**Radio-controlled tracked firefighting robot**

**Who needs it**
- A works fire brigade wants to put water on a fire in a yard or hall without sending a crew in.
- A small workshop builds it to order, one machine a year.

**Size and mass**
- Passes a 750 mm door. At most 1,100 mm long and 800 mm high with the nozzle level and no hose.
- 70 kg, for carrying by hand.

**Driving**
- At least 0.4 m/s on the level.
- Drags its charged hose (200 N), also up a 10° ramp.
- Climbs and descends a 100 mm kerb.
- 24 V battery supply, 600 W. A 20 minute job includes five minutes of driving.

**Water**
- 10 bar at the inlet gives at least 250 L/min through the brigade's 50 mm branch pipe with 13 mm tip.
- The jet aims from 5° down to 45° up, and to both sides.
- Water parts hold 12 bar.
- The robot keeps itself wet whenever its hose is charged, jet on or off.

**Surroundings and safety**
- Ten minutes of radiant heat at 8 kW/m², with spray and dirty water.
- The operator sees a picture and a heat reading from the front.
- On a stop button or lost radio the robot halts, holds against the jet and shuts it within 15 s.

**Must fit**
- Supply hose: 50 mm claw coupling.
- Pipe threads: G1 at the supply, G2 at the branch pipe, G1/2 for any spray head.

**Price**
- €14,000 to the customer, with at most €5,000 of material and bought parts.

**The maker**
- A sheet-metal and welding shop with a lathe and a small mill.
- Two people build it. There is no money for moulds or press dies.

## Design

**What jet, hose and kerb ask**

A 13 mm tip at about 6.7 bar passes 290 L/min and pushes back with 2 x 133 mm² x 0.67 MPa = 178 N, so I take 180 N. The hose adds 200 N. My weight sum is 80.4 kg, or 789 N. On the 10° ramp the tracks need 137 N for the slope, 200 N for the hose and about 79 N for rolling: 416 N.

The kerb sets the structure. I allow 4.9 kN on one wheel, six times the machine's weight.

**Tracks, and no turntable**

Four 400 mm wheels would meet a 100 mm kerb at 60°. A track whose front idler sits 269 mm up meets it on a 45° run, so I choose tracks.

A turntable would aim the jet sideways, but it adds a driven axis and a swivel at 10 bar. Turning the whole robot costs about 0.7 x 789 N x 0.45 m / 4 = 62 N m. That is 116 N a track over the 535 mm gauge, which the drives already have while the hose lies slack.

**Slats on a stock chain**

A moulded rubber track needs a stock size that fits or a mould, and it suffers in radiant heat. Instead each side has one 12B roller chain of 94 links with tabs on every outer link. Flat steel slats, 30 x 3 x 105 mm, are welded to the tabs at 38.1 mm pitch. The connecting link carries none, so the track can be opened. This needs only a saw, a welder and a catalogue chain, which serves the price.

The C45 road wheels straddle the chain and roll on the edges of its plates. Their rims only guide. They have no springs; each hangs on a 12 mm arm from a post and rail of 25 x 25 x 3 tube in S355. At 4.9 kN the 12 mm journal of a stub axle sees 4,900 x 17.5 / 170 = 505 MPa, so the axles are quenched and tempered 42CrMo4. Their M12 shanks in the arms, at 4,900 x 35.5 mm = 174 N m, are still to be worked out. The wheel posts are the most stressed tubes, at an estimated 259 MPa against 355, without their bolt holes.

**Drives that also hold still**

Each side has a 24 V, 250 W worm gear motor giving 19 N m at 75 rpm, then a chain from 13 to 19 teeth. The 33-tooth track sprocket turns at 51 rpm: 33 x 19.05 mm x 51.3 / 60 = 0.54 m/s. Its rated 26 N m at 100 mm radius gives 260 N a side, 520 N together, against the 416 N needed. The peak is 50 N m.

The worm does not lock reliably, so each motor has a spring brake of 1 N m. Through 58:1 it holds 58 N m, or 580 N a track.

The shaft runs in two flange bearings, which keeps the track's pull off the gearbox. The outer one is bigger, with a 25 mm bore, and sits outside the side panel 41.5 mm from the sprocket. A kerb blow puts 6.7 kN on it, of a static rating of 7.85 kN. The C45 shaft is weakest at the chain wheel's keyway, 53 mm from the inner bearing: 4,900 x 41.5 x 53 / 116 / 642 mm³ = 145 MPa.

**A nozzle whose jet does not fight its lift**

The barrel's axis passes through the tilt pivot, so the jet's reaction has no lever there. The lift cylinder carries only weight, hose stiffness and knocks. It pushes 500 N on a lever of 186 mm at -10° and 123 mm at +50°, so at least 61 N m. The moving parts weigh about 2 kg and need under 10 N m. The self-locking screw holds the angle without power.

The uprights sit on a stand that rests on the motor plates, so the 1 mm deck carries none of this. The jet bends each leg by 90 N x 201 mm = 18 N m above the upper stand tube, or 28 MPa.

The jet also tries to tip the robot back with 180 N x 0.575 m = 104 N m, and a taut hose adds 200 N x 0.215 m = 43 N m. The weight must therefore act at least 190 mm ahead of the rear edge of the tracks' contact. Batteries near the front help.

**Water that shuts by itself**

A solenoid valve is compact, but it shuts fast and hammers a charged hose. I use a one-inch ball valve turned by an electric cylinder of 1,000 N. On the 35 mm crank its lever is never under 24.4 mm, so it gives 24 N m where I expect the valve to need 11. The 49.5 mm stroke at 5 mm/s takes 10 s. A bracket carries the crank in its own bush, so the stem sees torque alone.

A side port upstream of the ball feeds a rotary spray head on the deck. It runs whenever the hose is charged.

The 22 mm hose to the barrel hangs in a loop under the deck, which pays out as the nozzle rises. A wider hose would lose less pressure but needs wider bends and a wider slot in the deck.

**A thin hull behind felt**

Plate thick enough to stand alone would add to a mass that is already too high. The hull is laser-cut steel sheet of 1 to 1.5 mm, folded and welded to a frame of 20 mm square tube. A 3 mm bulkhead takes the track tensioners. Aluminium would save weight but tolerates heat less and costs more. Covers seal on foam, and ten slots drain the belly.

Ceramic felt lines the front of the hull where the spray may miss: 10 mm at the nose, 6 mm under the deck and front plate and beside the batteries. The batteries' front faces should stay below about 47 °C after ten minutes at 8 kW/m²; that is an estimate still to be tested.

**One dry box, and leads that leave downward**

Two 12 V, 12 Ah lead batteries feed a 50 A fuse, an isolator and a contactor. Motor drivers, branch fuses and control board share one gasketed aluminium box on rubber buffers, with its glands underneath. Camera and receiver leads run inside the mast, past either side of the screw that carries the valve cylinder. A thermocouple and a flame sensor look out of the nose.

The stop button or lost radio drops the contactor, sets the brakes and lets the relays drive the valve shut from a fuse of its own on the battery strap.

**Building and servicing it**

The hull is welded and painted first. Each drive unit is built aside, lowered in and pushed onto its shaft. A jack screw sets its chain, and a key reaches the motor bolts through plugged holes in the side panel. The slats are welded to the open chain on the bench, then the track is wrapped and closed.

The valve's threads are also made up on the bench. Its nipple slides through the rear panel, the bracket is screwed down, and back nuts clamp the nipple where it stands. Branch fuses and board need only the front plate and the box lid off. The batteries lift straight out once the front plate and their strap are off.

**Check against the brief**

- Size: met. 640 mm wide for the 750 mm door, about 990 of 1,100 mm long over the inlet's claws, 710 of 800 mm high.
- Mass 70 kg: missed, at about 80 kg. The tracks alone weigh 12 kg. The brigade must be asked whether the two batteries, 7.2 kg, may be carried apart; slats and frame must then lose at least another 80.4 - 7.2 - 70 = 3.2 kg, and their strength be worked out again. That leaves nothing to spare, so the finished robot must be weighed.
- Speed: met, 0.54 m/s against 0.4.
- Hose drag and 10° ramp: the drives meet it, 520 N against 416 N. Steel slats need a grip of 0.43 there; to be tested.
- 100 mm kerb: to be tested. The wheel tubes begin to yield at an estimated 6.7 kN, sooner at their bolt holes, and the outer bearing reaches its static rating at 5.8 kN. A free drop can pass both, so kerbs must be driven down slowly. That doesn't close it: the drop's load must be worked out, and posts, shanks and bearings sized for it.
- 24 V: met. 600 W: not shown yet, since it hangs on a limit in the controller. At full rated torque the motors alone would draw 2 x 13 A x 24 V = 624 W, so the controller lowers their voltage and together they never draw more than 600 - 4.5 x 24 = 492 W; the pull stays, but the robot slows under heavy load. The controller's program has yet to show that it keeps this limit; to be tested.
- Job length: five minutes at 492 / 24 = 20.5 A and 20 at 4.5 A take 3.2 Ah of 12; to be tested.
- Flow: 290 L/min estimated; to be tested, since the 22 mm hose costs much of the pressure.
- Aim: met up and down, -10° to +50°. Sideways the robot turns, but a taut hose pulling square adds 200 N x 0.47 m / 0.535 m = 176 N a track. The total of 292 N passes the rated 260 N, so motor heat and grip must be worked out before release.
- 12 bar: to be tested. The barrel's flat 4 mm cap sees 1.24 x 1.2 x 27² / 4² = 68 MPa against a yield of 235; the hoses are rated at 16 bar and the valve at 30.
- Self-wetting: met in layout, about 30 L/min. Coverage is to be tested.
- Heat, spray and dirty water: to be tested.
- Picture and heat reading: the robot sends both. The operator's transmitter and screen are not part of this design and are still to be chosen.
- Halt and shut-off: the stop button meets it, with 10 s for the valve. For a lost radio the controller must first notice the loss, which its program has yet to show; to be tested. Fed through the main fuse and the isolator, the valve would stay where it is with either one open. Its feed therefore branches off at the battery, ahead of both and through a 3 A fuse on the battery strap, so that the resting relays still shut it. That lead stays live with the isolator off and can move the crank, so its fuse must be pulled before work on the valve. With that fuse blown or the batteries flat, the valve stays where it is and the water must be shut at the pump. That stays open: the brigade must be asked whether it will do, or the valve needs a reserve supply.
- Holding against the jet: the brakes meet it, 2 x 580 N against 180 N of jet and 200 N of hose. Grip, 380 / 789 = 0.48, and tipping are to be tested.
- Couplings and threads: met, with a 50 mm claw coupling on G1, G2 on the barrel and G1/2 on the spray head's post.
- Price: not costed. Parts against €5,000 and the whole against €14,000 must be added up first. Stock chain, brushed motors, lead batteries and folded sheet serve it.

The model below still lacks the lighter slats and frame. They hold up its release, and so do the sums still owed above for the kerb, the taut hose and the price.

design.py (build123d, millimetres) builds the pieces and their assembly, and ends with product, the parts list, where each made piece names the folder of its shop programs. Its other words: bodies: what moves as one, the first standing still; joins: how the copies of a body hold; joints: a tree, each at 0 in the pose drawn; loops: pins that close a linkage; couples: gears, screws, belts and cables; rolls: how it runs on the floor; cables: drawn only; order: each copy with the way it comes from, and how far; show: about six seconds of the product at work; along: threaded on before the wire is fixed; slings: cloth or cord fast to two bodies; bends: pressed aside as the other moves; carries: the load of its use; yearly: how many are made in a year; spec: the ratings, loads, sizes and flows of such a product; drives: what moves each axis; tools: tool points with their payload. Part 1 of 5:

FILE: design.py
"""Tracked radio-controlled firefighting robot. The nose points to -y, the robot's right is -x, y = 0 is 10 mm ahead of the deck's rear edge."""
import math

from build123d import *


def sin(a): return math.sin(math.radians(a))
def cos(a): return math.cos(math.radians(a))
def tan(a): return math.tan(math.radians(a))


X, Y, Z = Vector(1, 0, 0), Vector(0, 1, 0), Vector(0, 0, 1)
SIDES = (-1, 1)  # right, left
UP, DOWN = (Align.CENTER, Align.CENTER, Align.MIN), (Align.CENTER, Align.CENTER, Align.MAX)
CENTRE_HOLE, LEAD_IN = 2.5, 0.5
EDGE_BREAK = 0.3  # the cut edges of the large panels are brushed off so far on both faces, before they are folded
BOTH_WALLS, ONE_WALL = "both walls", "one wall"  # holes in tubes
RIVET_NUT = (6, 9, 15)  # closed M4 rivet nut: hole, head, length
GASKET_T, GASKET_GAP = 1.5, 1  # a cover seats on the heads of its rivet nuts and squeezes its foam by a third
CLINCH = {3: (4.2, 6.3, 1.5), 4: (5.4, 7.9, 2), 6: (8.7, 11, 4)}  # clinch nuts by thread: hole, body, height
# A bolt through a tube clamps one wall by a sleeve that stands proud of the other: bore, diameter, length
POST_SLEEVE, STAND_SLEEVE, UPRIGHT_SLEEVE = (8.4, 13, 23), (8.2, 12, 20), (6.6, 10, 22)
E_CLIPS = {6: (5, 11, 0.7), 10: (8, 16, 1)}  # DIN 6799 by shaft: groove, outside, thickness
CLEAR = {3: 3.4, 4: 4.5, 6: 6.6, 8: 9, 10: 11, 14: 15.5, 16: 17}  # clearance holes by thread
G14, G12, G1, G2 = (13.157, 1.337), (20.955, 1.814), (33.249, 2.309), (59.614, 2.309)  # ISO 228 pipe threads: diameter, pitch
PG7, M20 = (12.5, 1.27), (20, 1.5)

# ---- hull
HULL_HALF, WALL_T, SKIN_T, COVER_T, BEND_R = 210, 1.5, 1.2, 1, 1.5  # sheet for the panels, for chin and boxes, for belly and covers
INNER = HULL_HALF - WALL_T
TUBE, BIG_TUBE, TUBE_R = 20, 25, 1.5
THIN_WALL, TUBE_WALL, THICK_WALL, GEAR_WALL = 1.2, 1.5, 2, 3  # the covers' rails have the thinnest wall, the running gear the thickest
RAIL_X, BAY = INNER - TUBE / 2, INNER - TUBE
DECK_Z, DECK_FRONT, DECK_REAR, DECK_LIP = 400, -313, 10, 10
DECK_UNDER, DECK_LAP = DECK_Z - COVER_T, 18  # the deck laps under the rear lid
ROOF = DECK_UNDER - GASKET_GAP
GLACIS_Z, GLACIS_SLOPE, GLACIS_LENGTH, GLACIS_RAIL = 391.5, 13, 350, 330
REAR_Y, REAR_SLOPE, REAR_LID_LENGTH = 170, 39, 211  # the lid overhangs the rear panel
REAR_TOP = ROOF - (REAR_Y - DECK_REAR) * tan(REAR_SLOPE)
REAR_INNER = REAR_Y - WALL_T
COVER_LIP, LIP_PLAY, CORNER_SCREW = 20, 0.3, (193, 10)  # front plate and rear lid turn down over the side panels; a screw holds each lip of the lid: along it, below the rail's top
FLOOR_Z, FLOOR_STEP = 80, (-200, -285)  # the floor drops under the drives
FLOOR_TOP = FLOOR_Z + COVER_T
FRONT_Y, FRONT_FLOOR_Z, FRONT_KNEE_Z, SEAM_Z, SEAM_LAP = -442, 120, 205, 162, 6  # the chin laps over the belly's front wall
BELLY_FRONT = FRONT_Y + SKIN_T
NOSE_Y, NOSE_LOW, NOSE_NECK = -652, 286, -545
BULKHEAD_Y, BULKHEAD_T, BULKHEAD_LOW = -520, 3, 236
BULKHEAD_BACK, CHIN_TOP = BULKHEAD_Y + BULKHEAD_T, BULKHEAD_LOW + 4
BULKHEAD_FLANGE, BULKHEAD_BEND = 24, 6
EYE_PAD, EYE_PAD_EDGE = (45, 50, 3), 16  # it backs the bulkhead at each outer eye bolt, whose hole is so far from its outer edge
FRONT_POST_Y, MID_POST_Y, STAND_POST_Y = -416, -115, -16
FRONT_TUBE_Z, REAR_TUBE_Z, NOSE_TUBE = 225, (170, 253), 318
DECK_SCREWS, GLACIS_SCREWS, LID_SCREWS = (-285, -155, -25), (35, 175, 315), (40, 160)
LINER_T, SIDE_LINER = 6, (-404, -206, 125, 345)
NOSE_LINER_T, CHIN_LINER, LINER_PLAY, SPANNER_ROOM = 10, (10, 71), 1, {8: 22, 16: 36}  # the chin's liner: its ends up the slope
LINER_SCREW_AT, LINER_HOLE, LINER_WASHER, LINER_SLEEVE = (-110, 178), 8.5, (4.3, 16, 1.2), (4.3, 8, 8)  # a screw backs up the glue of the front wall's liner
DRAIN, DRAIN_PITCH, DRAIN_Y = (6, 60), (60, 70), -20
SKID_LENGTH, SKID_SLOPE = 150, 14  # it grounds at 29 degrees of rearing, 9 before the inlet coupling
THERMOCOUPLE_AT, FLAME_AT = (-60, 255), (158, 182)  # the flame sensor looks out under the front axle, up to 32 degrees above level

# ---- tracks: chain 12B-1 (ISO 606) with straight side plates, and K1 tabs on both sides of each outer link; the slats are welded to the ends of the tabs
TRACK_X, SLAT_LENGTH, SLAT_WIDTH, SLAT_T = 267.5, 105, 30, 3
TRACK_CHAIN = dict(pitch=19.05, roller=12.07, between=11.68, inner=15.62, outer=19.32, plate=1.8, pin=5.72, pin_length=22.7, height=16.13,
                   tab=dict(height=13.5, span=57, length=18, holes=38.1, hole=6.4))
TRACK_LINKS, SPROCKET_TEETH, SPROCKET_T, IDLER_TEETH, IDLER_T = 94, 33, 10, 11, 11
SIDE_RELIEF, SPROCKET_RELIEF, IDLER_RELIEF = 2.5, 30, 20  # ISO 606: each face of a tooth falls back 0.13 pitch toward its tip, at these angles
SPOKES, SPOKE_WIDTH, SPOKE_RINGS = 6, 10, (35, 85)
AXLE_Y, ROAD_LINKS, IDLER_Z, RETURN_AT = 60, (12, 22), 269, (-160, 242)  # road wheels stand so many links ahead of the drive axle
ROAD_D, ROAD_WIDTH, ROAD_GROOVE, ROAD_DISH = 90, 51, (52, 29), 85  # the groove's floor rolls on the edges of the chain's plates; the rims only guide, 0.8 clear of the tabs
BEARING_D, BEARING_BORE, BEARING_WIDTH, BEARING_RING, BEARING_SPAN = 32, 12, 10, 18.4, 35  # 6201
BEARING_PRESS, WHEEL_BORE, IDLER_HUB, JOURNAL, END_PLAY, AXLE_TAIL = 0.01, 26, 40, 11.99, 0.2, 13
DISC_D, DISC_T, DISC_DISH, DISC_WEB, DISC_R = 196, 13, (104, 116, 5), 1, 2.5  # the dish: inner and outer diameter, depth
HUB_D, HUB_SPIGOT, HUB_LENGTH, HUB_BOLTS, HUB_HOLE = 66, 32, 43, 25, 8.5
SPIGOT_HOLE = HUB_SPIGOT + 0.2  # in sprocket and discs, with room for their coats
TRACK_RAIL_X, TRACK_RAIL_Z, WHEEL_POST_LOW, ARM_TRAIL, ARM_BOLTS, BRACKET_BOLTS = 244.5, 207.5, 120, 62, (133, 178), (-30, -62)
ARM_T, ARM_WIDTHS, BRACKET_T, BRACKET_WIDTHS = 12, (29, 35, 20), 8, (26, 22, 20)  # widths at the axle and at each bolt
ARM_X = TRACK_RAIL_X - BIG_TUBE / 2  # the face that arms and stub axles seat on
FRONT_AXLE_D, FRONT_AXLE_END, EYE_X, EYE_D, EYE_WIDTH, EYE_LENGTH = 16, 4, (20, 190), 32, 19, 100
COLLAR_X, COLLAR = 58, (28, 12)  # set collar DIN 705 A 16
STUB_FOOT, STUB_COLLAR, STUB_SHANK, AXLE_RELIEF = (25, 6), 18, 20, (6.2, 2.5)
SHOULDER_X, JOURNAL_LENGTH = TRACK_X - BEARING_SPAN / 2, BEARING_SPAN + END_PLAY
STUB_SHOULDER = SHOULDER_X - ARM_X
CIRCLIP_GROOVE = (15.2, 1.1)  # DIN 471
CIRCLIP_X = (EYE_X[0] - EYE_WIDTH / 2 - CIRCLIP_GROOVE[1], EYE_X[0] + EYE_WIDTH / 2)

# ---- drives: chain 06B-1 (ISO 606)
DRIVE_CHAIN = dict(pitch=9.525, roller=6.35, between=5.72, inner=8.53, outer=10.73, plate=1.05, pin=3.28, pin_length=13.5, height=8.26)
DRIVE_LINKS, PINION_TEETH, CHAIN_WHEEL_TEETH, CHAIN_X, CHAIN_TOOTH, CHAIN_HUB = 56, 13, 19, 146, 5.3, 25
MOTOR_Z, MOTOR_PLATE_X, MOTOR_PLATE_T, MOTOR_PLATE, MOTOR_BOLTS, MOTOR_SLOT = 140, 125, 4, (-194, 124, 83, 186), 64, 8
JACK_AT, JACK_LUG, ACCESS_HOLE = (MOTOR_PLATE_X - 11, -72, 155), (22, 20, 8), 12  # a jack screw tensions the chain, and a key reaches the motor bolts through the side panel
FOOT_AT, MOTOR_FOOT, FOOT_BOLTS = (MOTOR_PLATE_X - 13, -42), (26, 64, 8), 40
GEARBOX, GEARBOX_WIDTH, WORM_RISE, MOTOR_D, MOTOR_LENGTH, BRAKE_LENGTH, MOTOR_SHAFT = 84, 78, 40, 76, 118, 26, 14
PILLARS, PILLAR_D, PILLAR_SPIGOT = ((-181, 105), (-181, 171), (-60, 173), (112, 165), (114, 94)), 12, 8
SHAFT_D, SHAFT_START, SHAFT_JOURNAL, SHAFT_END = 20, 90, 25, 313
# Flange units UCFL204 on the motor plate and UCFL205 outside the side panel, 41.5 mm from the sprocket: 4.9 kN there put 6.7 kN on it, of a static rating of 7.85
INNER_UNIT = dict(bore=SHAFT_D, length=113, width=60, bolts=90, hole=12, flange=12, hub=25.5, seat=47, ring=(2.3, 33.3), ring_d=28.2, grub=29)
OUTER_UNIT = dict(bore=SHAFT_JOURNAL, length=130, width=68, bolts=99, hole=16, flange=14, hub=27, seat=52, ring=(1.7, 35.8), ring_d=33.7, grub=30.8)
RIB_Z, RIB_T = 152, 3  # a rib above the outer unit and the belly below it keep the side panel flat
SEAL_D, SEAL_WIDTH, SEAL_PLATE_T, SHAFT_HOLE = 40, 7, 6, 36
SEAL_PLATE_D, SEAL_PLATE_EAR = 64, 28
SEAL_SPIGOT = (OUTER_UNIT["seat"] - 0.06, 4)  # it passes through the side panel and centres the seal in the outer unit's seat
CHAIN_KEY_X, HUB_KEY = 156, 32

# ---- nozzle
NOZZLE_X, PIVOT_Y, PIVOT_Z, TILT, TILT_RANGE = 87, -12.5, 575, 5, (-10, 50)
UPRIGHT_HALF, UPRIGHT_FOOT, UPRIGHT_TOP, UPRIGHT_BOLT_Z, CAP_T, LEG_HOLE = 55.5, 401, 610, 432, 2, 22
LEG_SEAL = (29, TUBE - 0.6)
PIVOT_D, PIVOT_SHOULDER, PIVOT_END, PIVOT_RELIEF = 12, UPRIGHT_HALF + BIG_TUBE / 2 + 0.1, 83, (7.8, 2)  # M10 ends; their nuts seat on the shoulders
BARREL_D, BARREL_WALL, BARREL_BACK, BARREL_FRONT, BARREL_THREAD, LUG_T = 60.3, 3.2, -45, 216, 20, 4
SLEEVE_D, SLEEVE_LENGTH, BUSH_D, WELD_PLAY = 24, 79, 18, 0.1
TAIL_RAKE, TAIL_D, TAIL_BORE, TAIL_ROOT, TAIL_HOSE, TAIL_TIP = 8, 24, 19.5, 23, 38, 62
EYE_AT, EYE_DROP, FORK_GAP, LUG_R = 180, 47, 21, 10
BARREL_LUG_HOLE = 6.5  # for the 6 mm clevis pin, with room for zinc and paint
COUPLING_FACE, NOZZLE_LENGTH, TIP_BORE = 224, 500, 13
CYLINDER_FOOT, CYLINDER_CLOSED = (-50, 196), 305
STAND_TUBE_Z, STAND_TOP = (MOTOR_PLATE[3] + TUBE / 2, 364), 470  # the stand sits on the motor plates
STAND_HALF, STAND_BOLT_X, STAND_PLATE = BAY - 1.5, 176, (163, 207, 26, 3)  # it is screwed from behind to plates on the posts: their ends, height, thickness
CYLINDER_WAY, LINER_REAR = (-190, -78, 44), -95  # front, rear and width of the way through the deck
HOSE_WAY_AT, HOSE_WAY_TURN, HOSE_WAY_SPAN, HOSE_WAY_WIDTH, GUIDE_D = (64.5, -44), 55, 48, 40, 6  # the hose swings along this slot, which a ring of rod lines and its swivel nut passes
GUIDE_R, WELD_GAP = (HOSE_WAY_WIDTH + GUIDE_D) / 2, 1
BOOT, BOOT_T, BOOT_TOP = (8, 192, -240, -70), 1, 458  # the hem is cut square
BOOT_HEM, BOOT_NECK, BOOT_COLLAR = (101, -157, 84, 74), (87, -156, 18.7, 20.3), 48  # middle (x, y), half width, half length; the height at which the neck begins
# Two folds run round the boot: from hem to neck it has 160 mm of cloth in front, of which the full lift draws out 127. Share of the way in, height
BOOT_FOLDS = [(0, -2), (0.04, 7), (0.1, 22), (0.21, 34), (0.34, 14), (0.45, 6), (0.55, 16), (0.69, 45), (0.8, 34), (0.88, 30), (0.99, 46), (1, 54), (1, 62)]

# ---- water
INLET_Z, VALVE_Y, CRANK_R, CRANK_X, CRANK_T, CRANK_WIDTH, CRANK_BOSS, STEM_SQUARE = 215, 225, 35, -50, 5, 26, 32, 11
VALVE_ENDS, VALVE_THREAD = (-37, 49), 16  # from the ball: toward the nozzle, toward the supply
SIDE_PORT = (28, 26, 19, 10)  # on the supply's side of the ball, so that the sprinkler runs whenever the hose is charged: its face, place, boss and thread length
CRANK_PIN_D, CRANK_PIN_ENDS, CRANK_PIN_GROOVE, PIN_PLAY = 10, (-2, 26), 23, 0.2
STEM_D, VALVE_NECK, CRANK_BUSH, CRANK_HUB = 14, (25.95, 34.5), (20, 26, 15, 32, 3), (19.97, 15, 14)  # bush: bore, outside, length, flange; hub: outside, bore, length
STEM_THREAD, STEM_TAIL = (8, 1.25), 12
HUB_HEAD, HUB_SQUARE, HUB_BORE_END = (24, 3), (STEM_SQUARE + 0.15, 1.5), 0.5  # the crank hub's head: diameter, height; its square: flats, corners
VALVE_BRACKET, BRACKET_SCREWS = (16, 48, 20), 34  # thickness, height, reach past the stem; spacing of its screws
VALVE_BRACKET_X = CRANK_X + END_PLAY + CRANK_BUSH[4]  # its outer face
NIPPLE_LENGTH, BACK_NUT = 60, (38, 8)  # the nipple is threaded all along; two back nuts clamp it to the rear panel wherever the bracket sets the valve
INLET_HOLE, INLET_PLATE, SPRAY_GROMMET = 35, (120, 154, 259, 3), (18, 14, 23)  # the grommet: hole, bore, flange
MAIN_HOSE, SPRAY_HOSE = (22, 28), (8, 14)
SWIVEL_NUT = (38, 12, 6)  # the main tail's nut: flats, length over the nipple and ahead of it
ELBOW_ANGLE, ELBOW_TURN, ELBOW_R, ELBOW_LEGS = 45, 30, 30, (21, 18)  # its bend is turned from upright toward the right; legs to the nipple and to the hose
HOSE_SCREW_AT, SPRAY_RISE = (-36, 339), 15  # the right side panel's screw holds the spray hose clear of the main hose's loop; the left one only closes the same hole
P_CLIP = (19, 12, 18, 2)  # outside, width, reach and thickness of its tab
HOSE_AT, HOSE_OVAL, FLAP_WIDTH, FLAP_T, FLAP_SLITS = (61.5, -53.5), (11, 36), 58, 2, (1, 12)  # the hose leans through the flap: length and turn of its oval; width and pitch of the slits
SPRINKLER_AT, POST_D, POST_TOP, POST_THREAD, POST_TAIL, RING_Z, RING_D, RING_TURN = (-179, -132), 21.3, 467, 14, (13, 30, 50), 546, 78, -30
POST_BORES, POST_STEP, POST_LUG, POST_LUG_Z = (12, 5.5), 8, (24, 3), 381

# ---- mast, camera box and valve cylinder
MAST_AT, MAST_LOW, MAST_PIN_Z, VALVE_CYLINDER_X, CLEVIS_WIDTH = (-107, 205), 160, 495, -64, 36
# The valve cylinder hangs on a shoulder screw that bears in both walls of the mast; its nut seats on the shoulder and leaves the tube unclamped
MAST_BOLT_D, MAST_BOLT_LENGTH, MAST_BOLT_THREAD, MAST_BOLT_TAIL = 10, 75, (8, 1.25), 13
MAST_BOLT_HEAD, MAST_BOLT_SOCKET, MAST_BOLT_NECK = (16, 7), (5, 4.2), (6.25, 2.8)  # ISO 7379: across and along
HANGER_BUSH, HANGER_COLLAR = (16, 11.9, MAST_BOLT_D + 0.1), VALVE_CYLINDER_X - CLEVIS_WIDTH / 2 - END_PLAY - MAST_AT[0] - TUBE / 2
HANGER_LENGTH, MAST_WASHER = HANGER_COLLAR + CLEVIS_WIDTH + 2 * END_PLAY, (10.5, 18, 1.6)
CAMERA_BOX_AT, CAMERA_BOX = (-116, 216, 631), (106, 88, 75.5)
LENS_AT, BEZEL_D, BEZEL_T, BEZEL_SEAT, BEZEL_BORE, WINDOW_D = (-99, 656.2), 22, 4, 16, 12, 14
MAST_HOLE, CAMERA_Y, CAMERA_SCREWS, SENDER_AT, AERIAL_AT, RECEIVER_AT = 12, 188, 28, (-88, 644), (-152, 644), (-152, 200)
LID_LIP, LID_PLAY, LID_SCREW_DROP, CAMERA_GASKET = 12, 0.7, 7.5, (3, 2, 4)  # the gasket: thickness, squeezed thickness, width
CAMERA_PLATE = (62, 52, 2)

# ---- electrics
BATTERY, BATTERY_Y, TRAY_HALF, TRAY_LIP, STRAP_WIDTH, STRAP_BOLT = (151, 98, 95), -374, 182, 20, 25, 170
STRAP_PAD, BATTERY_PAD, PADS_AT, BATTERY_PLAY = (290, 6), (90, 15, 2), (-60, -18, 18, 60), (2, 1.2)  # the strap squeezes the foam above and below by a third; play along x and y
LIFTING_TAPE = (20, 0.8, 20)  # width, thickness, height of its loop
STRAP_HEIGHT = BATTERY[2] + (STRAP_PAD[1] + BATTERY_PAD[2]) * 2 / 3
TRAY_Z = FRONT_FLOOR_Z + COVER_T
TRAY_TOP = TRAY_Z + SKIN_T
BATTERY_Z = TRAY_TOP + BATTERY_PAD[2] * 2 / 3
# The board box stands upright on its back wall, with its lid behind the front plate and its glands underneath; places in it are (x, up)
BOX_Y, BOX_Z, BOX, BOX_FEET, BUFFER, BUFFER_TAPPED, SHELF = -216, 302, (370, 144, 72), (326, 80), 15, 4, (54, 15, 104, 2)
BOX_RIM, BOX_LID_T = (15, 2), 2
BOARD_X, BOARD, BOARD_HOLES, STANDOFF = -86, (140, 110, 1.6), (130, 100), 10
BOARD_TOP = SKIN_T + STANDOFF + BOARD[2]
BRIDGES, CONTACTOR_AT, MOTOR_FUSES, BOARD_FUSE_AT, BUS_AT, UNIT_SCREWS = ((16, 29), (72, 29)), (130, 29), ((16, -9), (72, -9)), (130, -9), (72, -38), 36
BOX_GLANDS, GLAND_DEPTH, GLAND_HOLES = {"right motor": -140, "signal": -36, "power": 0, "cylinders": 36, "left motor": 140}, 44, 5.4
FUSE_X, VALVE_FUSE_X, STOP_AT = 118, 43, (100, 110)  # both fuses on the battery strap; on the rear lid
FUSE_Z, FUSE_SCREWS = TRAY_TOP + STRAP_HEIGHT + WALL_T, [(x + s * UNIT_SCREWS / 2, 0) for x in (FUSE_X, VALVE_FUSE_X) for s in SIDES]
ISOLATOR_AT, SOCKET_AT, CHARGE_FUSE_AT, GLANDS = (150, 212), (150, 130), (178, 130), ((-107, 105), (-64, 125), (-140, 105))
BOARD_PLUGS = {"stop": (-62, 32), "tilt": (-62, 12), "valve": (-62, -8), "supply": (26, 46), "camera": (-62, -27), "coil": (46, 47), "right brake": (-12, -49), "left brake": (-28, -49),
               "right bridge": (62, 28), "left bridge": (62, 5), "receiver": (62, -23), "flame": (-46, -49), "thermocouple": (26, -47), "valve feed": (44, 10)}
BOARD_SCREWS = [(i * BOARD_HOLES[0] / 2, j * BOARD_HOLES[1] / 2) for i in (-1, 0, 1) for j in SIDES]


# ======== places
def at(x, y, z, axis=Z, toward=None):
    """A place whose z runs along axis and whose x points toward."""
    return Location(Plane((x, y, z), x_dir=toward or (Y if abs(axis.X) > 0.9 else X), z_dir=axis))


def across(side, x, y, z, turn=0):
    """A place on a crosswise axis, with z pointing out of that side."""
    return at(side * x, y, z, X * side, Vector(0, cos(turn), sin(turn)))


def flat_x(side, inner, thickness):
    """The place of a plate drawn in the side view, whose inner face lies at that distance from the middle."""
    return Pos(inner if side > 0 else -inner - thickness, 0, 0) * Location(Plane.YZ)


def grid(size, x=0, y=0):
    return [(x + i * size[0] / 2, y + j * size[1] / 2) for i in SIDES for j in SIDES]


def glacis_z(y):
    return GLACIS_Z + (y - DECK_FRONT) * tan(GLACIS_SLOPE)


def bearing_of(p, q):
    return math.degrees(math.atan2(q[1] - p[1], q[0] - p[0]))


def root(f, low, high):
    """Where the rising function f passes zero."""
    for _ in range(36):
        middle = (low + high) / 2
        low, high = (low, middle) if f(middle) > 0 else (middle, high)
    return low


def pitch_radius(chain, teeth):
    return chain["pitch"] / 2 / sin(180 / teeth)


def lay_chain(wheels, start, end, pitch, links):
    """Pins of a chain laid clockwise over wheels (y, z, radius) from the angle start on the first, and the length that lacks to the angle end on the last."""
    legs, enter = [], start
    for (y, z, r), (y2, z2, r2) in zip(wheels, wheels[1:]):
        span = math.hypot(y2 - y, z2 - z)
        leave = bearing_of((y, z), (y2, z2)) + math.degrees(math.acos((r - r2) / span))
        legs += [(r * math.radians((enter - leave) % 360), y, z, r, enter, True), (math.sqrt(span ** 2 - (r - r2) ** 2), y, z, r, leave, False)]
        enter = leave
    legs.append((wheels[-1][2] * math.radians((enter - end) % 360), *wheels[-1], enter, True))

    def point(s):
        for leg in legs:
            if s <= leg[0] or leg is legs[-1]:
                _, y, z, r, a, round_wheel = leg
                a, run = (a - math.degrees(s / r), 0) if round_wheel else (a, s)
                return y + r * cos(a) + run * sin(a), z + r * sin(a) - run * cos(a)
            s -= leg[0]

    s, pins = 0, [point(0)]
    for _ in range(links):
        s = root(lambda t: math.dist(point(t), pins[-1]) - pitch, s + pitch, s + 1.1 * pitch)
        pins.append(point(s))
    return pins, sum(leg[0] for leg in legs) - s


def link_places(pins):
    return [Location(((p[0] + q[0]) / 2, (p[1] + q[1]) / 2, 0), (0, 0, bearing_of(p, q))) for p, q in zip(pins, pins[1:] + pins[:1])]


def seated(pins, centre):
    """The turn of a sprocket at centre that takes its nearest roller in a gap."""
    return bearing_of(centre, min(pins, key=lambda p: math.dist(p, centre)))


TRACK_PITCH = TRACK_CHAIN["pitch"]
CHAIN_Z = SLAT_T + TRACK_CHAIN["tab"]["height"]
AXLE_Z = CHAIN_Z + TRACK_PITCH / 2 / tan(180 / SPROCKET_TEETH)
AXLE_TURN = 180 / SPROCKET_TEETH - 90
ROAD_Y, ROAD_Z = [AXLE_Y - k * TRACK_PITCH for k in ROAD_LINKS], CHAIN_Z + (TRACK_CHAIN["height"] + ROAD_GROOVE[0]) / 2
WHEEL_POST_Y = [y - ARM_TRAIL for y in ROAD_Y]
ARM_HOLES, BRACKET_HOLES = [(-ARM_TRAIL, z - ROAD_Z) for z in ARM_BOLTS], [(y, TRACK_RAIL_Z - RETURN_AT[1]) for y in BRACKET_BOLTS]


def lay_track(idler_y):
    corner = (ROAD_Y[1] - TRACK_PITCH / 2, CHAIN_Z)
    small = pitch_radius(TRACK_CHAIN, IDLER_TEETH)
    wheels = [(ROAD_Y[1], ROAD_Z, math.dist(corner, (ROAD_Y[1], ROAD_Z))), (idler_y, IDLER_Z, small), (*RETURN_AT, small), (AXLE_Y, AXLE_Z, pitch_radius(TRACK_CHAIN, SPROCKET_TEETH))]
    pins, lack = lay_chain(wheels, bearing_of(wheels[0], corner), AXLE_TURN, TRACK_PITCH, TRACK_LINKS - ROAD_LINKS[1] - 1)
    return [(AXLE_Y + (0.5 - k) * TRACK_PITCH, CHAIN_Z) for k in range(ROAD_LINKS[1] + 1)] + pins[:-1], lack


def lay_drive_chain(motor_y):
    wheel = (AXLE_Y, AXLE_Z, pitch_radius(DRIVE_CHAIN, CHAIN_WHEEL_TEETH))
    pins, lack = lay_chain([wheel, (motor_y, MOTOR_Z, pitch_radius(DRIVE_CHAIN, PINION_TEETH)), wheel], AXLE_TURN, AXLE_TURN, DRIVE_CHAIN["pitch"], DRIVE_LINKS)
    return pins[:-1], lack


IDLER_Y = root(lambda y: -lay_track(y)[1], -620, -540)  # where the track is taut
MOTOR_Y = root(lambda y: -lay_drive_chain(y)[1], -150, -110)  # where the drive chain is taut
TRACK_PINS, DRIVE_PINS = lay_track(IDLER_Y)[0], lay_drive_chain(MOTOR_Y)[0]
TRACK_OUTER = link_places(TRACK_PINS)[::2]
# Each track's connecting link has no slat: the right one lies on the front idler, the left one under the rear wheel's back
FREE_LINKS = (min(TRACK_OUTER, key=lambda link: (link.position - Vector(IDLER_Y - 25, IDLER_Z + 25)).length), TRACK_OUTER[-2])
MOTOR_HOLES = grid((MOTOR_BOLTS, MOTOR_BOLTS), MOTOR_Y, MOTOR_Z)
MOTOR_TURN = seated(DRIVE_PINS, (MOTOR_Y, MOTOR_Z))
SMALL_WHEELS = [(ROAD_Y[0], ROAD_Z), (ROAD_Y[1], ROAD_Z), RETURN_AT, (IDLER_Y, IDLER_Z)]

GLACIS = Pos(0, DECK_FRONT, GLACIS_Z) * Rot(GLACIS_SLOPE, 0, 0)
REAR_LID = Pos(0, DECK_REAR, ROOF) * Rot(-REAR_SLOPE, 0, 0)
GLACIS_UP, LID_UP = Vector(0, -sin(GLACIS_SLOPE), cos(GLACIS_SLOPE)), Vector(0, sin(REAR_SLOPE), cos(REAR_SLOPE))
STOP = REAR_LID * Pos(*STOP_AT, GASKET_GAP + COVER_T)
LID_CORNER = (REAR_LID * Pos(0, CORNER_SCREW[0], -CORNER_SCREW[1])).position
CHIN = Pos(0, FRONT_Y, FRONT_KNEE_Z) * Rot(bearing_of((BULKHEAD_BACK, CHIN_TOP), (FRONT_Y, FRONT_KNEE_Z)), 0, 0)
HOSE_WAY = Pos(*HOSE_WAY_AT) * Rot(0, 0, HOSE_WAY_TURN)
CABINET = at(0, BOX_Y, BOX_Z, -Y)
AIM, BELOW = Vector(0, -cos(TILT), sin(TILT)), Vector(0, -sin(TILT), -cos(TILT))
PIVOT = Vector(NOZZLE_X, PIVOT_Y, PIVOT_Z)
BARREL = at(*PIVOT, AIM)
ROD_EYE, FOOT = PIVOT + AIM * EYE_AT + BELOW * EYE_DROP, Vector(NOZZLE_X, *CYLINDER_FOOT)
PUSH = (ROD_EYE - FOOT).normalized()
TILT_CYLINDER = at(*FOOT, PUSH, X.cross(PUSH))
TAIL_WAY = BELOW * cos(TAIL_RAKE) - AIM * sin(TAIL_RAKE)  # from the pivot, so that the hose bends alike at both ends of the tilt
VALVE = Vector(0, VALVE_Y, INLET_Z)
HANGER, CRANK_PIN = Vector(VALVE_CYLINDER_X, MAST_AT[1], MAST_PIN_Z), Vector(VALVE_CYLINDER_X, VALVE_Y - CRANK_R * cos(45), INLET_Z + CRANK_R * sin(45))
PRESS = (CRANK_PIN - HANGER).normalized()
MAIN_OUTLET = Vector(0, VALVE_Y + VALVE_ENDS[0] + VALVE_THREAD - 1 - NIPPLE_LENGTH, INLET_Z)
ELBOW_CORNER, ELBOW_SIDE = MAIN_OUTLET - Y * ELBOW_LEGS[0], Vector(-sin(ELBOW_TURN), 0, cos(ELBOW_TURN))
ELBOW_WAY = ELBOW_SIDE * sin(ELBOW_ANGLE) - Y * cos(ELBOW_ANGLE)
BRACKET_FOOT = [(VALVE_BRACKET_X + VALVE_BRACKET[0] / 2, INLET_Z + s * BRACKET_SCREWS / 2) for s in SIDES]
SPRAY_ELBOW, SPRAY_WAY = VALVE + Vector(SIDE_PORT[0] + 10.4, SIDE_PORT[1]), Vector(0, cos(SPRAY_RISE), sin(SPRAY_RISE))
P_CLIP_AT = Vector(SPRINKLER_AT[0], *HOSE_SCREW_AT) + SPRAY_WAY.cross(X) * P_CLIP[2]
LEG_Y = PIVOT_Y - (BIG_TUBE - TUBE) / 2 + THICK_WALL  # each leg lies against its upright's front wall
STAND_TUBE_Y, STAND_FOOT = LEG_Y + TUBE, STAND_TUBE_Z[0] - TUBE / 2
FOOT_HOLES = [(s * FOOT_AT[0], FOOT_AT[1] + k * FOOT_BOLTS / 2) for s in SIDES for k in SIDES]
UPRIGHT_X = [NOZZLE_X + s * UPRIGHT_HALF for s in SIDES]
HUB_X, HUB_HOLES = TRACK_X - HUB_LENGTH / 2, [(HUB_BOLTS * cos(a), HUB_BOLTS * sin(a)) for a in range(45, 360, 90)]


# ======== shared sketches and blanks
def half_section(*points):
    """Half the section (radius, z) of a round piece."""
    with BuildSketch(Plane.XZ) as sketch:
        with BuildLine():
            Polyline(*points, close=True)
        make_face()
    return sketch.sketch


def mirrored(*points):
    """A half section above z = 0, with its mirror image below."""
    return [*points, *[(r, -z) for r, z in reversed(points)]]


def centred(z, way=1):
    """The 60 degree centre hole in the end of a shaft at z that looks that way."""
    return [(CENTRE_HOLE * tan(30), z), (0, z - way * CENTRE_HOLE)][::way]


def barbs(bore, crest, start, end, count=3):
    step = (end - start) / count
    return [(bore / 2 - 0.1, start), *[p for k in range(count) for p in ((crest / 2, start + k * step + 1), (bore / 2 - 0.1, start + (k + 1) * step))]]


def folded(points, thickness, plane, radius=BEND_R):
    """The section of a bent sheet: points run along one face, and the metal lies to their left."""
    line = [Vector(*p) for p in points]
    left = [(q - p).normalized().rotate(Axis.Z, 90) for p, q in zip(line, line[1:])]
    pairs = list(zip(left[:1] + left, left + left[-1:]))
    other = [p + (a + b) * (thickness / (1 + a.dot(b))) for p, (a, b) in zip(line, pairs)]
    radius = max(radius, thickness)
    with BuildSketch(plane) as sketch:
        with BuildLine():
            Polyline(*line, *other[::-1], close=True)
        make_face()
        for p, q, (a, b) in list(zip(line, other, pairs))[1:-1]:
            outside, inside = (p, q) if a.cross(b).Z > 0 else (q, p)
            fillet(sketch.vertices().sort_by_distance(outside)[0], radius + thickness)
            fillet(sketch.vertices().sort_by_distance(inside)[0], radius)
    return sketch.sketch


def cross_hole(d, centre, axis, length=200):
    with Locations(at(*centre, axis)):
        Cylinder(d / 2, length, mode=Mode.SUBTRACT)


def tube(size, length, start=0, end=0, holes=(), wall=TUBE_WALL):
    """Square tube along z, its ends sawn at these angles; holes are (diameter, z, axis, kind)."""
    return dict(size=size, length=length, start=start, end=end, holes=holes, wall=wall, corner=TUBE_R)


def sleeved(sleeve, z, axis):
    """The two holes of a sleeved bolt; the sleeve comes in from the side that axis points to."""
    return [(sleeve[1] + 0.3, z, axis, ONE_WALL), (sleeve[0], z, -axis, ONE_WALL)]


def square_tube(size, length, start, end, holes, wall, corner):
    with BuildPart() as piece:
        with BuildSketch(Plane.XY.offset(-size)):
            RectangleRounded(size, size, corner)
            Rectangle(size - 2 * wall, size - 2 * wall, mode=Mode.SUBTRACT)
        extrude(amount=length + 2 * size)
        split(bisect_by=Plane((0, 0, 0), z_dir=(0, -sin(start), cos(start))), keep=Keep.TOP)
        split(bisect_by=Plane((0, 0, length), z_dir=(0, -sin(end), cos(end))), keep=Keep.BOTTOM)
        for d, z, axis, kind in holes:
            with Locations(at(0, 0, z, axis)):
                Cylinder(d / 2, 2 * size, align=Align.CENTER if kind == BOTH_WALLS else UP, mode=Mode.SUBTRACT)
    return piece.part


def box_trough(size):
    """The floor and long walls of a sheet box."""
    w, d, h = size
    with BuildPart() as trough:
        extrude(folded([(-d / 2, h), (-d / 2, 0), (d / 2, 0), (d / 2, h)], SKIN_T, Plane.YZ), amount=w / 2 - SKIN_T, both=True)
    return trough.part


def box_end(size):
    """An end of that box, which is welded on watertight; drawn in the side view."""
    _, d, h = size
    with BuildPart() as end:
        with BuildSketch() as sketch:
            Rectangle(d, h, align=(Align.CENTER, Align.MIN))
            fillet(sketch.vertices().group_by(Axis.Y)[0], BEND_R + SKIN_T)
        extrude(amount=SKIN_T)
    return end.part


def tooth_tips(chain, teeth):
    return pitch_radius(chain, teeth) + 0.2 * chain["pitch"]


def relieved(teeth, width, angle, beyond):
    """The corners (radius, z) of a track sprocket's rim above its middle, drawn on past the tips."""
    tips = tooth_tips(TRACK_CHAIN, teeth)
    return [(tips - SIDE_RELIEF / tan(angle), width / 2), (tips + beyond, width / 2 - SIDE_RELIEF - beyond * tan(angle))]


def tooth_outline(chain, teeth, plane):
    """A sprocket with ISO 606 tooth gaps, one of them on +x."""
    r, roller = pitch_radius(chain, teeth), chain["roller"]
    seat, flank, spread = 0.505 * roller + 0.1, 0.12 * roller * (teeth + 2), 65 - 45 / teeth
    tips = tooth_tips(chain, teeth)
    out = Vector(-cos(spread), sin(spread))
    end, centre = Vector(r, 0) + out * seat, Vector(r, 0) + out * (seat + flank)
    turn = bearing_of((0, 0), tuple(centre)) - math.degrees(math.acos((centre.length ** 2 + tips ** 2 - flank ** 2) / (2 * centre.length * tips)))
    tip = Vector(tips * cos(turn), tips * sin(turn))
    middle = centre + ((end + tip) / 2 - centre).normalized() * flank
    half = [end, middle, tip]
    tooth = [Vector(r - seat, 0), *half, Vector(tips, 0).rotate(Axis.Z, 180 / teeth), *[Vector(p.X, -p.Y).rotate(Axis.Z, 360 / teeth) for p in half[::-1]]]
    points = [p.rotate(Axis.Z, k * 360 / teeth) for k in range(teeth) for p in tooth]
    with BuildSketch(plane) as sketch:
        with BuildLine():
            for k in range(0, len(points), 2):
                ThreePointArc(points[k - 1], points[k], points[k + 1])
        make_face()
    return sketch.sketch


def keyway(z, length, width, floor):
    """DIN 6885 A keyway in a shaft along z, open toward +x."""
    with BuildSketch(Plane.YZ.offset(floor)) as sketch:
        with Locations((0, z)):
            SlotOverall(length, width, rotation=90)
    return sketch.sketch


# ======== the cutting list of the square tubes
TUBES = {
    "Deck rail": tube(TUBE, DECK_REAR - DECK_FRONT, holes=[(RIVET_NUT[0], DECK_REAR - y, Y, ONE_WALL) for y in DECK_SCREWS], wall=THIN_WALL),
    "Front rail": tube(TUBE, GLACIS_RAIL, -GLACIS_SLOPE, holes=[(RIVET_NUT[0], s - TUBE / 2 * tan(GLACIS_SLOPE), Y, ONE_WALL) for s in GLACIS_SCREWS], wall=THIN_WALL),
    "Rear rail": tube(TUBE, (REAR_INNER - TUBE - DECK_REAR) / cos(REAR_SLOPE), -REAR_SLOPE, -REAR_SLOPE, [(RIVET_NUT[0], s - TUBE / 2 * tan(REAR_SLOPE), Y, ONE_WALL) for s in LID_SCREWS], THIN_WALL),
    "Front post": tube(TUBE, glacis_z(FRONT_POST_Y) - TUBE / cos(GLACIS_SLOPE) - TRAY_Z, end=GLACIS_SLOPE, wall=THICK_WALL),
    "Mid post": tube(TUBE, ROOF - TUBE - FLOOR_TOP),
    "Stand post": tube(TUBE, ROOF - TUBE - FLOOR_TOP),
    "Cross tube": tube(TUBE, 2 * BAY, wall=THIN_WALL),
    "Front tube": tube(TUBE, 2 * INNER),
    "Rear tube": tube(TUBE, 2 * INNER),
    "Tail skid": tube(BIG_TUBE, SKID_LENGTH, -SKID_SLOPE, 30, wall=THICK_WALL),
    "Outrigger": tube(BIG_TUBE, ARM_X - HULL_HALF, wall=GEAR_WALL),
    "Track rail": tube(BIG_TUBE, MID_POST_Y - WHEEL_POST_Y[1] + BIG_TUBE, holes=[h for y in BRACKET_BOLTS for h in sleeved(POST_SLEEVE, MID_POST_Y + BIG_TUBE / 2 - RETURN_AT[0] - y, X)], wall=GEAR_WALL),
    "Wheel post": tube(BIG_TUBE, TRACK_RAIL_Z - BIG_TUBE / 2 - WHEEL_POST_LOW, holes=[h for z in ARM_BOLTS for h in sleeved(POST_SLEEVE, z - WHEEL_POST_LOW, X)], wall=GEAR_WALL),
    "Stand tube": tube(TUBE, 2 * STAND_HALF, holes=[h for s in SIDES for h in sleeved(STAND_SLEEVE, STAND_HALF + s * STAND_BOLT_X, X)]),
    "Stand leg": tube(TUBE, STAND_TOP - STAND_FOOT, holes=sleeved(UPRIGHT_SLEEVE, UPRIGHT_BOLT_Z - STAND_FOOT, Y)),
    "Upright": tube(BIG_TUBE, UPRIGHT_TOP - UPRIGHT_FOOT, holes=[*sleeved(UPRIGHT_SLEEVE, UPRIGHT_BOLT_Z - UPRIGHT_FOOT, Y), (PIVOT_D + 0.2, PIVOT_Z - UPRIGHT_FOOT, X, BOTH_WALLS)], wall=THICK_WALL),
    "Mast": tube(TUBE, CAMERA_BOX_AT[2] - MAST_LOW, holes=[(MAST_BOLT_D + PIN_PLAY, MAST_PIN_Z - MAST_LOW, X, BOTH_WALLS)]),
    "Mast stay": tube(TUBE, MAST_AT[1] - TUBE / 2 - REAR_Y),
}


# ======== hull
def make_side_panel():
    with BuildPart() as panel:
        with BuildSketch():
            Polygon((DECK_REAR, ROOF), (DECK_FRONT, ROOF), (DECK_FRONT, GLACIS_Z), (NOSE_Y, glacis_z(NOSE_Y)), (NOSE_Y, NOSE_LOW), (NOSE_NECK, NOSE_LOW), (BULKHEAD_Y, BULKHEAD_LOW),
                    (FRONT_Y, FRONT_KNEE_Z), (FRONT_Y, FRONT_FLOOR_Z), (FLOOR_STEP[1], FRONT_FLOOR_Z), (FLOOR_STEP[0], FLOOR_Z), (REAR_Y, FLOOR_Z), (REAR_Y, REAR_TOP), align=None)
            with Locations((AXLE_Y, AXLE_Z)):
                Circle(OUTER_UNIT["seat"] / 2 + 0.25, mode=Mode.SUBTRACT)
                with GridLocations(OUTER_UNIT["bolts"], 0, 2, 1):
                    Circle(CLEAR[14] / 2, mode=Mode.SUBTRACT)
            with Locations(*PILLARS, HOSE_SCREW_AT):
                Circle(CLEAR[6] / 2, mode=Mode.SUBTRACT)
            with Locations((LID_CORNER.Y, LID_CORNER.Z)):
                Circle(CLINCH[4][0] / 2, mode=Mode.SUBTRACT)
            with Locations(*MOTOR_HOLES):
                Circle(ACCESS_HOLE / 2, mode=Mode.SUBTRACT)
        extrude(amount=WALL_T)
    return panel.part


def make_chin():
    """It is welded all along to belly, side panels and bulkhead, whose lower edge it braces; drawn in the front view, with its outer face at z = 0."""
    with BuildPart() as chin:
        extrude(folded([(CHIN_TOP, FRONT_Y - BULKHEAD_BACK), (FRONT_KNEE_Z, 0), (SEAM_Z, 0)], SKIN_T, Plane.YZ), amount=INNER, both=True)
        for d, place in ((CLEAR[8], FLAME_AT), (CLEAR[4], LINER_SCREW_AT)):
            with Locations(place):
                Hole(d / 2)
    return chin.part


def make_belly():
    path = [(BELLY_FRONT, SEAM_Z + SEAM_LAP), (BELLY_FRONT, FRONT_FLOOR_Z), (FLOOR_STEP[1], FRONT_FLOOR_Z), (FLOOR_STEP[0], FLOOR_Z), (REAR_INNER, FLOOR_Z)]
    with BuildPart() as belly:
        extrude(folded(path, COVER_T, Plane.YZ), amount=INNER, both=True)
        for s in SIDES:
            cross_hole(CLEAR[6], (s * STRAP_BOLT, BATTERY_Y, FRONT_FLOOR_Z), Z, 10)
        for x, y in FOOT_HOLES:
            cross_hole(CLEAR[8] + 1, (x, y, FLOOR_Z), Z, 10)
        with BuildSketch(Plane.XY.offset(FLOOR_Z)):
            with Locations((0, DRAIN_Y)):
                with GridLocations(*DRAIN_PITCH, 2, 5):
                    SlotOverall(DRAIN[1], DRAIN[0], rotation=90)
        extrude(amount=COVER_T, mode=Mode.SUBTRACT)
    return belly.part


def make_rear_panel():
    with BuildPart() as panel:
        with BuildSketch():
            with Locations((0, FLOOR_Z)):
                Rectangle(2 * INNER, REAR_TOP - FLOOR_Z, align=(Align.CENTER, Align.MIN))
            for d, places in ((INLET_HOLE, [(0, INLET_Z)]), (SPRAY_GROMMET[0], [(SPRAY_ELBOW.X, INLET_Z)]), (CLEAR[6], BRACKET_FOOT), (22.3, [ISOLATOR_AT]), (16.2, [SOCKET_AT]), (12.2, [CHARGE_FUSE_AT]), (12.7, GLANDS)):
                with Locations(*places):
                    Circle(d / 2, mode=Mode.SUBTRACT)
        extrude(amount=WALL_T)
    return panel.part


def make_inlet_plate():
    width, low, high, t = INLET_PLATE
    with BuildPart() as plate:  # it carries hose, valve bracket and skid to both rear tubes
        with BuildSketch():
            with Locations((0, (low + high) / 2)):
                RectangleRounded(width, high - low, 6)
            with Locations((0, INLET_Z)):
                Circle(INLET_HOLE / 2, mode=Mode.SUBTRACT)
            with Locations((SPRAY_ELBOW.X, INLET_Z)):
                Circle(SPRAY_GROMMET[2] / 2 + 1, mode=Mode.SUBTRACT)
            with Locations(*BRACKET_FOOT):
                Circle(CLEAR[6] / 2, mode=Mode.SUBTRACT)
        extrude(amount=t)
    return plate.part


def make_tail_skid():
    return square_tube(**TUBES["Tail skid"])


RAIL_NOTCH = (BAY - 0.2, glacis_z(BULKHEAD_Y) - TUBE / cos(GLACIS_SLOPE) - 0.2)  # the inner lower corner of a front rail's way through the bulkhead


def make_bulkhead():
    """Drawn in the front view, with its rear face at z = 0; the flange along its top points forward, under the front plate."""
    top = glacis_z(BULKHEAD_BACK - BULKHEAD_FLANGE) - 0.2
    with BuildPart() as bulkhead:
        extrude(folded([(BULKHEAD_LOW, 0), (top, 0), (top, BULKHEAD_FLANGE)], BULKHEAD_T, Plane.YZ, BULKHEAD_BEND), amount=INNER, both=True)
        with BuildSketch():
            with Locations(*[(s * INNER, top) for s in SIDES]):
                Rectangle(2 * (INNER - RAIL_NOTCH[0]), 2 * (top - RAIL_NOTCH[1]))
            with Locations(*[(s * x, IDLER_Z) for s in SIDES for x in EYE_X]):
                Circle(CLEAR[16] / 2)
            with Locations(THERMOCOUPLE_AT):
                Circle(CLEAR[8] / 2)
        extrude(amount=BULKHEAD_FLANGE, mode=Mode.SUBTRACT)
    return bulkhead.part


def make_eye_pad():
    width, height, t = EYE_PAD
    with BuildPart() as pad:
        with BuildSketch():
            with Locations((EYE_PAD_EDGE, 0)):
                Rectangle(width, height, align=(Align.MAX, Align.CENTER))
            Circle(CLEAR[16] / 2, mode=Mode.SUBTRACT)
        extrude(amount=t)
    return pad.part


RIB_FRONT = STAND_POST_Y + TUBE / 2

def make_bearing_rib():
    with BuildPart() as rib:  # from the stand post to the rear panel
        Box(TUBE, RIB_T, REAR_INNER - RIB_FRONT, align=UP)
    return rib.part


def make_deck_rail():
    return square_tube(**TUBES["Deck rail"])


def make_front_rail():
    return square_tube(**TUBES["Front rail"])


def make_rear_rail():
    return square_tube(**TUBES["Rear rail"])


def make_front_post():
    return square_tube(**TUBES["Front post"])


def make_mid_post():
    return square_tube(**TUBES["Mid post"])


def make_stand_post():
    return square_tube(**TUBES["Stand post"])


def make_cross_tube():
    return square_tube(**TUBES["Cross tube"])


def make_front_tube():
    return square_tube(**TUBES["Front tube"])


def make_rear_tube():
    return square_tube(**TUBES["Rear tube"])


def make_box_shelf():
    leg, lip, length, t = SHELF
    with BuildPart() as shelf:
        extrude(folded([(0, lip), (0, 0), (leg, 0)], t, Plane.XZ), amount=length / 2, both=True)
        with Locations((INNER - BOX_FEET[0] / 2, 0)):
            with GridLocations(0, BOX_FEET[1], 1, 2):
                Hole(CLINCH[4][0] / 2)
    return shelf.part


def make_deck():
    hem, front = COVER_T / 2, DECK_FRONT - DECK_LIP
    knee, root_y = DECK_REAR - (DECK_Z - ROOF) / tan(REAR_SLOPE), DECK_REAR - 6  # the lap lies flush with the rear rails
    start, end, width = CYLINDER_WAY
    with BuildPart() as deck:
        with BuildSketch(Plane.YZ):
            with Locations((front + hem + COVER_T, -hem)):
                Circle(hem + COVER_T)
                Rectangle(DECK_REAR - front - hem - COVER_T, 2 * (hem + COVER_T), align=(Align.MIN, Align.CENTER))
                Circle(hem, mode=Mode.SUBTRACT)
                Rectangle(DECK_REAR - front, 2 * hem, align=(Align.MIN, Align.CENTER), mode=Mode.SUBTRACT)
            with Locations((DECK_FRONT - 1, 0)):
                Rectangle(DECK_REAR - front, 10, align=(Align.MIN, Align.MAX), mode=Mode.SUBTRACT)
        extrude(amount=HULL_HALF, both=True)
        with Locations((0, root_y, 0)):
            Box(2 * BAY, DECK_LAP, COVER_T, align=(Align.CENTER, Align.MIN, Align.MIN), mode=Mode.SUBTRACT)
        extrude(folded([(knee + DECK_LAP * cos(REAR_SLOPE), COVER_T - DECK_LAP * sin(REAR_SLOPE)), (knee, COVER_T), (root_y, COVER_T)], COVER_T, Plane.YZ), amount=BAY - 1.5, both=True)
        with BuildSketch():
            with Locations(*[(s * RAIL_X, y) for s in SIDES for y in DECK_SCREWS]):
                Circle(CLEAR[4] / 2)
            with Locations(*[(x, LEG_Y) for x in UPRIGHT_X]):
                RectangleRounded(LEG_HOLE, LEG_HOLE, 2)
            with Locations((NOZZLE_X, (start + end) / 2)):
                SlotOverall(end - start, width, rotation=90)
            with Locations(HOSE_WAY):  # its lower edge lies on the hose guide
                SlotCenterToCenter(HOSE_WAY_SPAN, 2 * (GUIDE_R + math.sqrt(COVER_T * (GUIDE_D - COVER_T))))
            with Locations(SPRINKLER_AT):
                Circle(POST_TAIL[0] / 2 + 0.15)
        extrude(amount=COVER_T, mode=Mode.SUBTRACT)
    return deck.part


def make_hose_guide():
    end, r = HOSE_WAY_SPAN / 2, GUIDE_R
    with BuildPart() as guide:  # it is welded in all round, with the gap between its ends, and dressed flush with the deck's top
        with BuildLine() as path:
            Line((WELD_GAP / 2, -r), (end, -r))
            ThreePointArc((end, -r), (end + r, 0), (end, r))
            Line((end, r), (-end, r))
            ThreePointArc((-end, r), (-end - r, 0), (-end, -r))
            Line((-end, -r), (-WELD_GAP / 2, -r))
        with BuildSketch(Plane((WELD_GAP / 2, -r, 0), z_dir=X)):
            Circle(GUIDE_D / 2)
        sweep(path=path.line)
    return guide.part


def cover(length, screws, way):
    """A plate with a lip turned down on each side; its underside is z = 0."""
    half = HULL_HALF + LIP_PLAY
    with BuildPart() as plate:
        extrude(folded([(-half, -COVER_LIP), (-half, 0), (half, 0), (half, -COVER_LIP)], COVER_T, Plane.XZ.offset(-way * 0.5)), amount=length - 0.5, dir=Y * way)
        with Locations(*[(s * RAIL_X, way * y) for s in SIDES for y in screws]):
            Hole(CLEAR[4] / 2)
    return plate.part


def make_front_plate():
    return cover(GLACIS_LENGTH, GLACIS_SCREWS, -1)


def make_rear_lid():
    with BuildPart() as lid:
        add(cover(REAR_LID_LENGTH, LID_SCREWS, 1))
        with Locations(STOP_AT):
            Hole(22.3 / 2)
        cross_hole(CLEAR[4], (0, CORNER_SCREW[0], -CORNER_SCREW[1] - GASKET_GAP), X, 3 * HULL_HALF)
    return lid.part


def gasket(strips, screws):
    """Closed-cell silicone foam: strips (x, y, width, length), with holes round the heads of the rivet nuts."""
    with BuildPart() as foam:
        with BuildSketch():
            for x, y, width, length in strips:
                with Locations((x, y)):
                    Rectangle(width, length)
            with Locations(*screws):
                Circle(RIVET_NUT[1] / 2 + 0.2, mode=Mode.SUBTRACT)
        extrude(amount=-GASKET_T)
    return foam.part


GASKET_X, GASKET_WIDTH = (BAY + HULL_HALF) / 2, HULL_HALF - BAY


def make_deck_gasket():
    sides = [(s * GASKET_X, (DECK_FRONT + DECK_REAR) / 2, GASKET_WIDTH, DECK_REAR - DECK_FRONT) for s in SIDES]
    return gasket([*sides, (0, DECK_FRONT + TUBE / 2, 2 * HULL_HALF, TUBE)], [(s * RAIL_X, y) for s in SIDES for y in DECK_SCREWS])


def make_front_gasket():
    return gasket([(0, -GLACIS_RAIL / 2 - 1, TUBE, GLACIS_RAIL)], [(0, -y) for y in GLACIS_SCREWS])


def make_rear_gasket():
    length = (REAR_Y - DECK_REAR) / cos(REAR_SLOPE) - 1
    sides = [(s * GASKET_X, length / 2 + 1, GASKET_WIDTH, length) for s in SIDES]
    return gasket([*sides, (0, 7, 2 * HULL_HALF, 12)], [(s * RAIL_X, y) for s in SIDES for y in LID_SCREWS])


def foam_frame(outside, inside, thickness):
    with BuildPart() as frame:
        with BuildSketch():
            Rectangle(*outside)
            Rectangle(*inside, mode=Mode.SUBTRACT)
        extrude(amount=thickness)
    return frame.part


def make_leg_seal():
    return foam_frame([LEG_SEAL[0]] * 2, [LEG_SEAL[1]] * 2, GASKET_T)  # the upright's foot squeezes it on the deck


def make_hose_flap():
    slit, pitch = FLAP_SLITS
    with BuildPart() as flap:  # it lies on the deck over the hose guide; its fingers part as the hose swings along the slit
        with BuildSketch():
            with Locations(HOSE_WAY):
                SlotCenterToCenter(HOSE_WAY_SPAN, FLAP_WIDTH)
                SlotOverall(HOSE_WAY_SPAN + HOSE_WAY_WIDTH, slit, mode=Mode.SUBTRACT)
                with GridLocations(pitch, 0, HOSE_WAY_SPAN // pitch + 1, 1):
                    SlotOverall(HOSE_WAY_WIDTH, slit, rotation=90, mode=Mode.SUBTRACT)
            with Locations(HOSE_AT):
                SlotCenterToCenter(HOSE_OVAL[0], MAIN_HOSE[1] - 0.5, rotation=HOSE_OVAL[1], mode=Mode.SUBTRACT)
            with Locations((UPRIGHT_X[0], LEG_Y)):
                Rectangle(LEG_SEAL[0], LEG_SEAL[0], mode=Mode.SUBTRACT)
        extrude(amount=FLAP_T)
    return flap.part


# The liners are ceramic fibre felt
def make_deck_liner():
    front, rear = DECK_FRONT + TUBE + 3, LINER_REAR
    with BuildPart() as liner:
        with BuildSketch():
            with Locations((0, (front + rear) / 2)):
                Rectangle(2 * BAY - 6, rear - front)
            with Locations((NOZZLE_X, rear)):
                RectangleRounded(CYLINDER_WAY[2] + 8, 2 * (rear - CYLINDER_WAY[0] + 4), 16, mode=Mode.SUBTRACT)
            with Locations((-BAY, SPRINKLER_AT[1])):
                Circle(24, mode=Mode.SUBTRACT)
        extrude(amount=LINER_T)
    return liner.part


def make_front_liner():
    with BuildPart() as liner:
        Box(2 * BAY - 6, DECK_FRONT - BULKHEAD_Y - 15, LINER_T, align=(Align.CENTER, Align.MAX, Align.MIN))
    return liner.part


def make_side_liner():
    with BuildPart() as liner:
        Box(SIDE_LINER[1] - SIDE_LINER[0], SIDE_LINER[3] - SIDE_LINER[2], LINER_T, align=Align.MIN)
    return liner.part


WALL_LINER_Y, WALL_LINER_Z = BELLY_FRONT + COVER_T + NOSE_LINER_T, TRAY_Z + BEND_R  # its rear face and lower edge


def make_wall_liner():
    with BuildPart() as liner:  # between the front wall and the batteries, up to the front tube
        with BuildSketch():
            with Locations((0, WALL_LINER_Z)):
                Rectangle(2 * (BAY - LINER_PLAY), FRONT_TUBE_Z - TUBE / 2 - LINER_PLAY - WALL_LINER_Z, align=(Align.CENTER, Align.MIN))
            for d, place in ((SPANNER_ROOM[8], FLAME_AT), (LINER_HOLE, LINER_SCREW_AT)):
                with Locations(place):
                    Circle(d / 2, mode=Mode.SUBTRACT)
        extrude(amount=NOSE_LINER_T)
    return liner.part
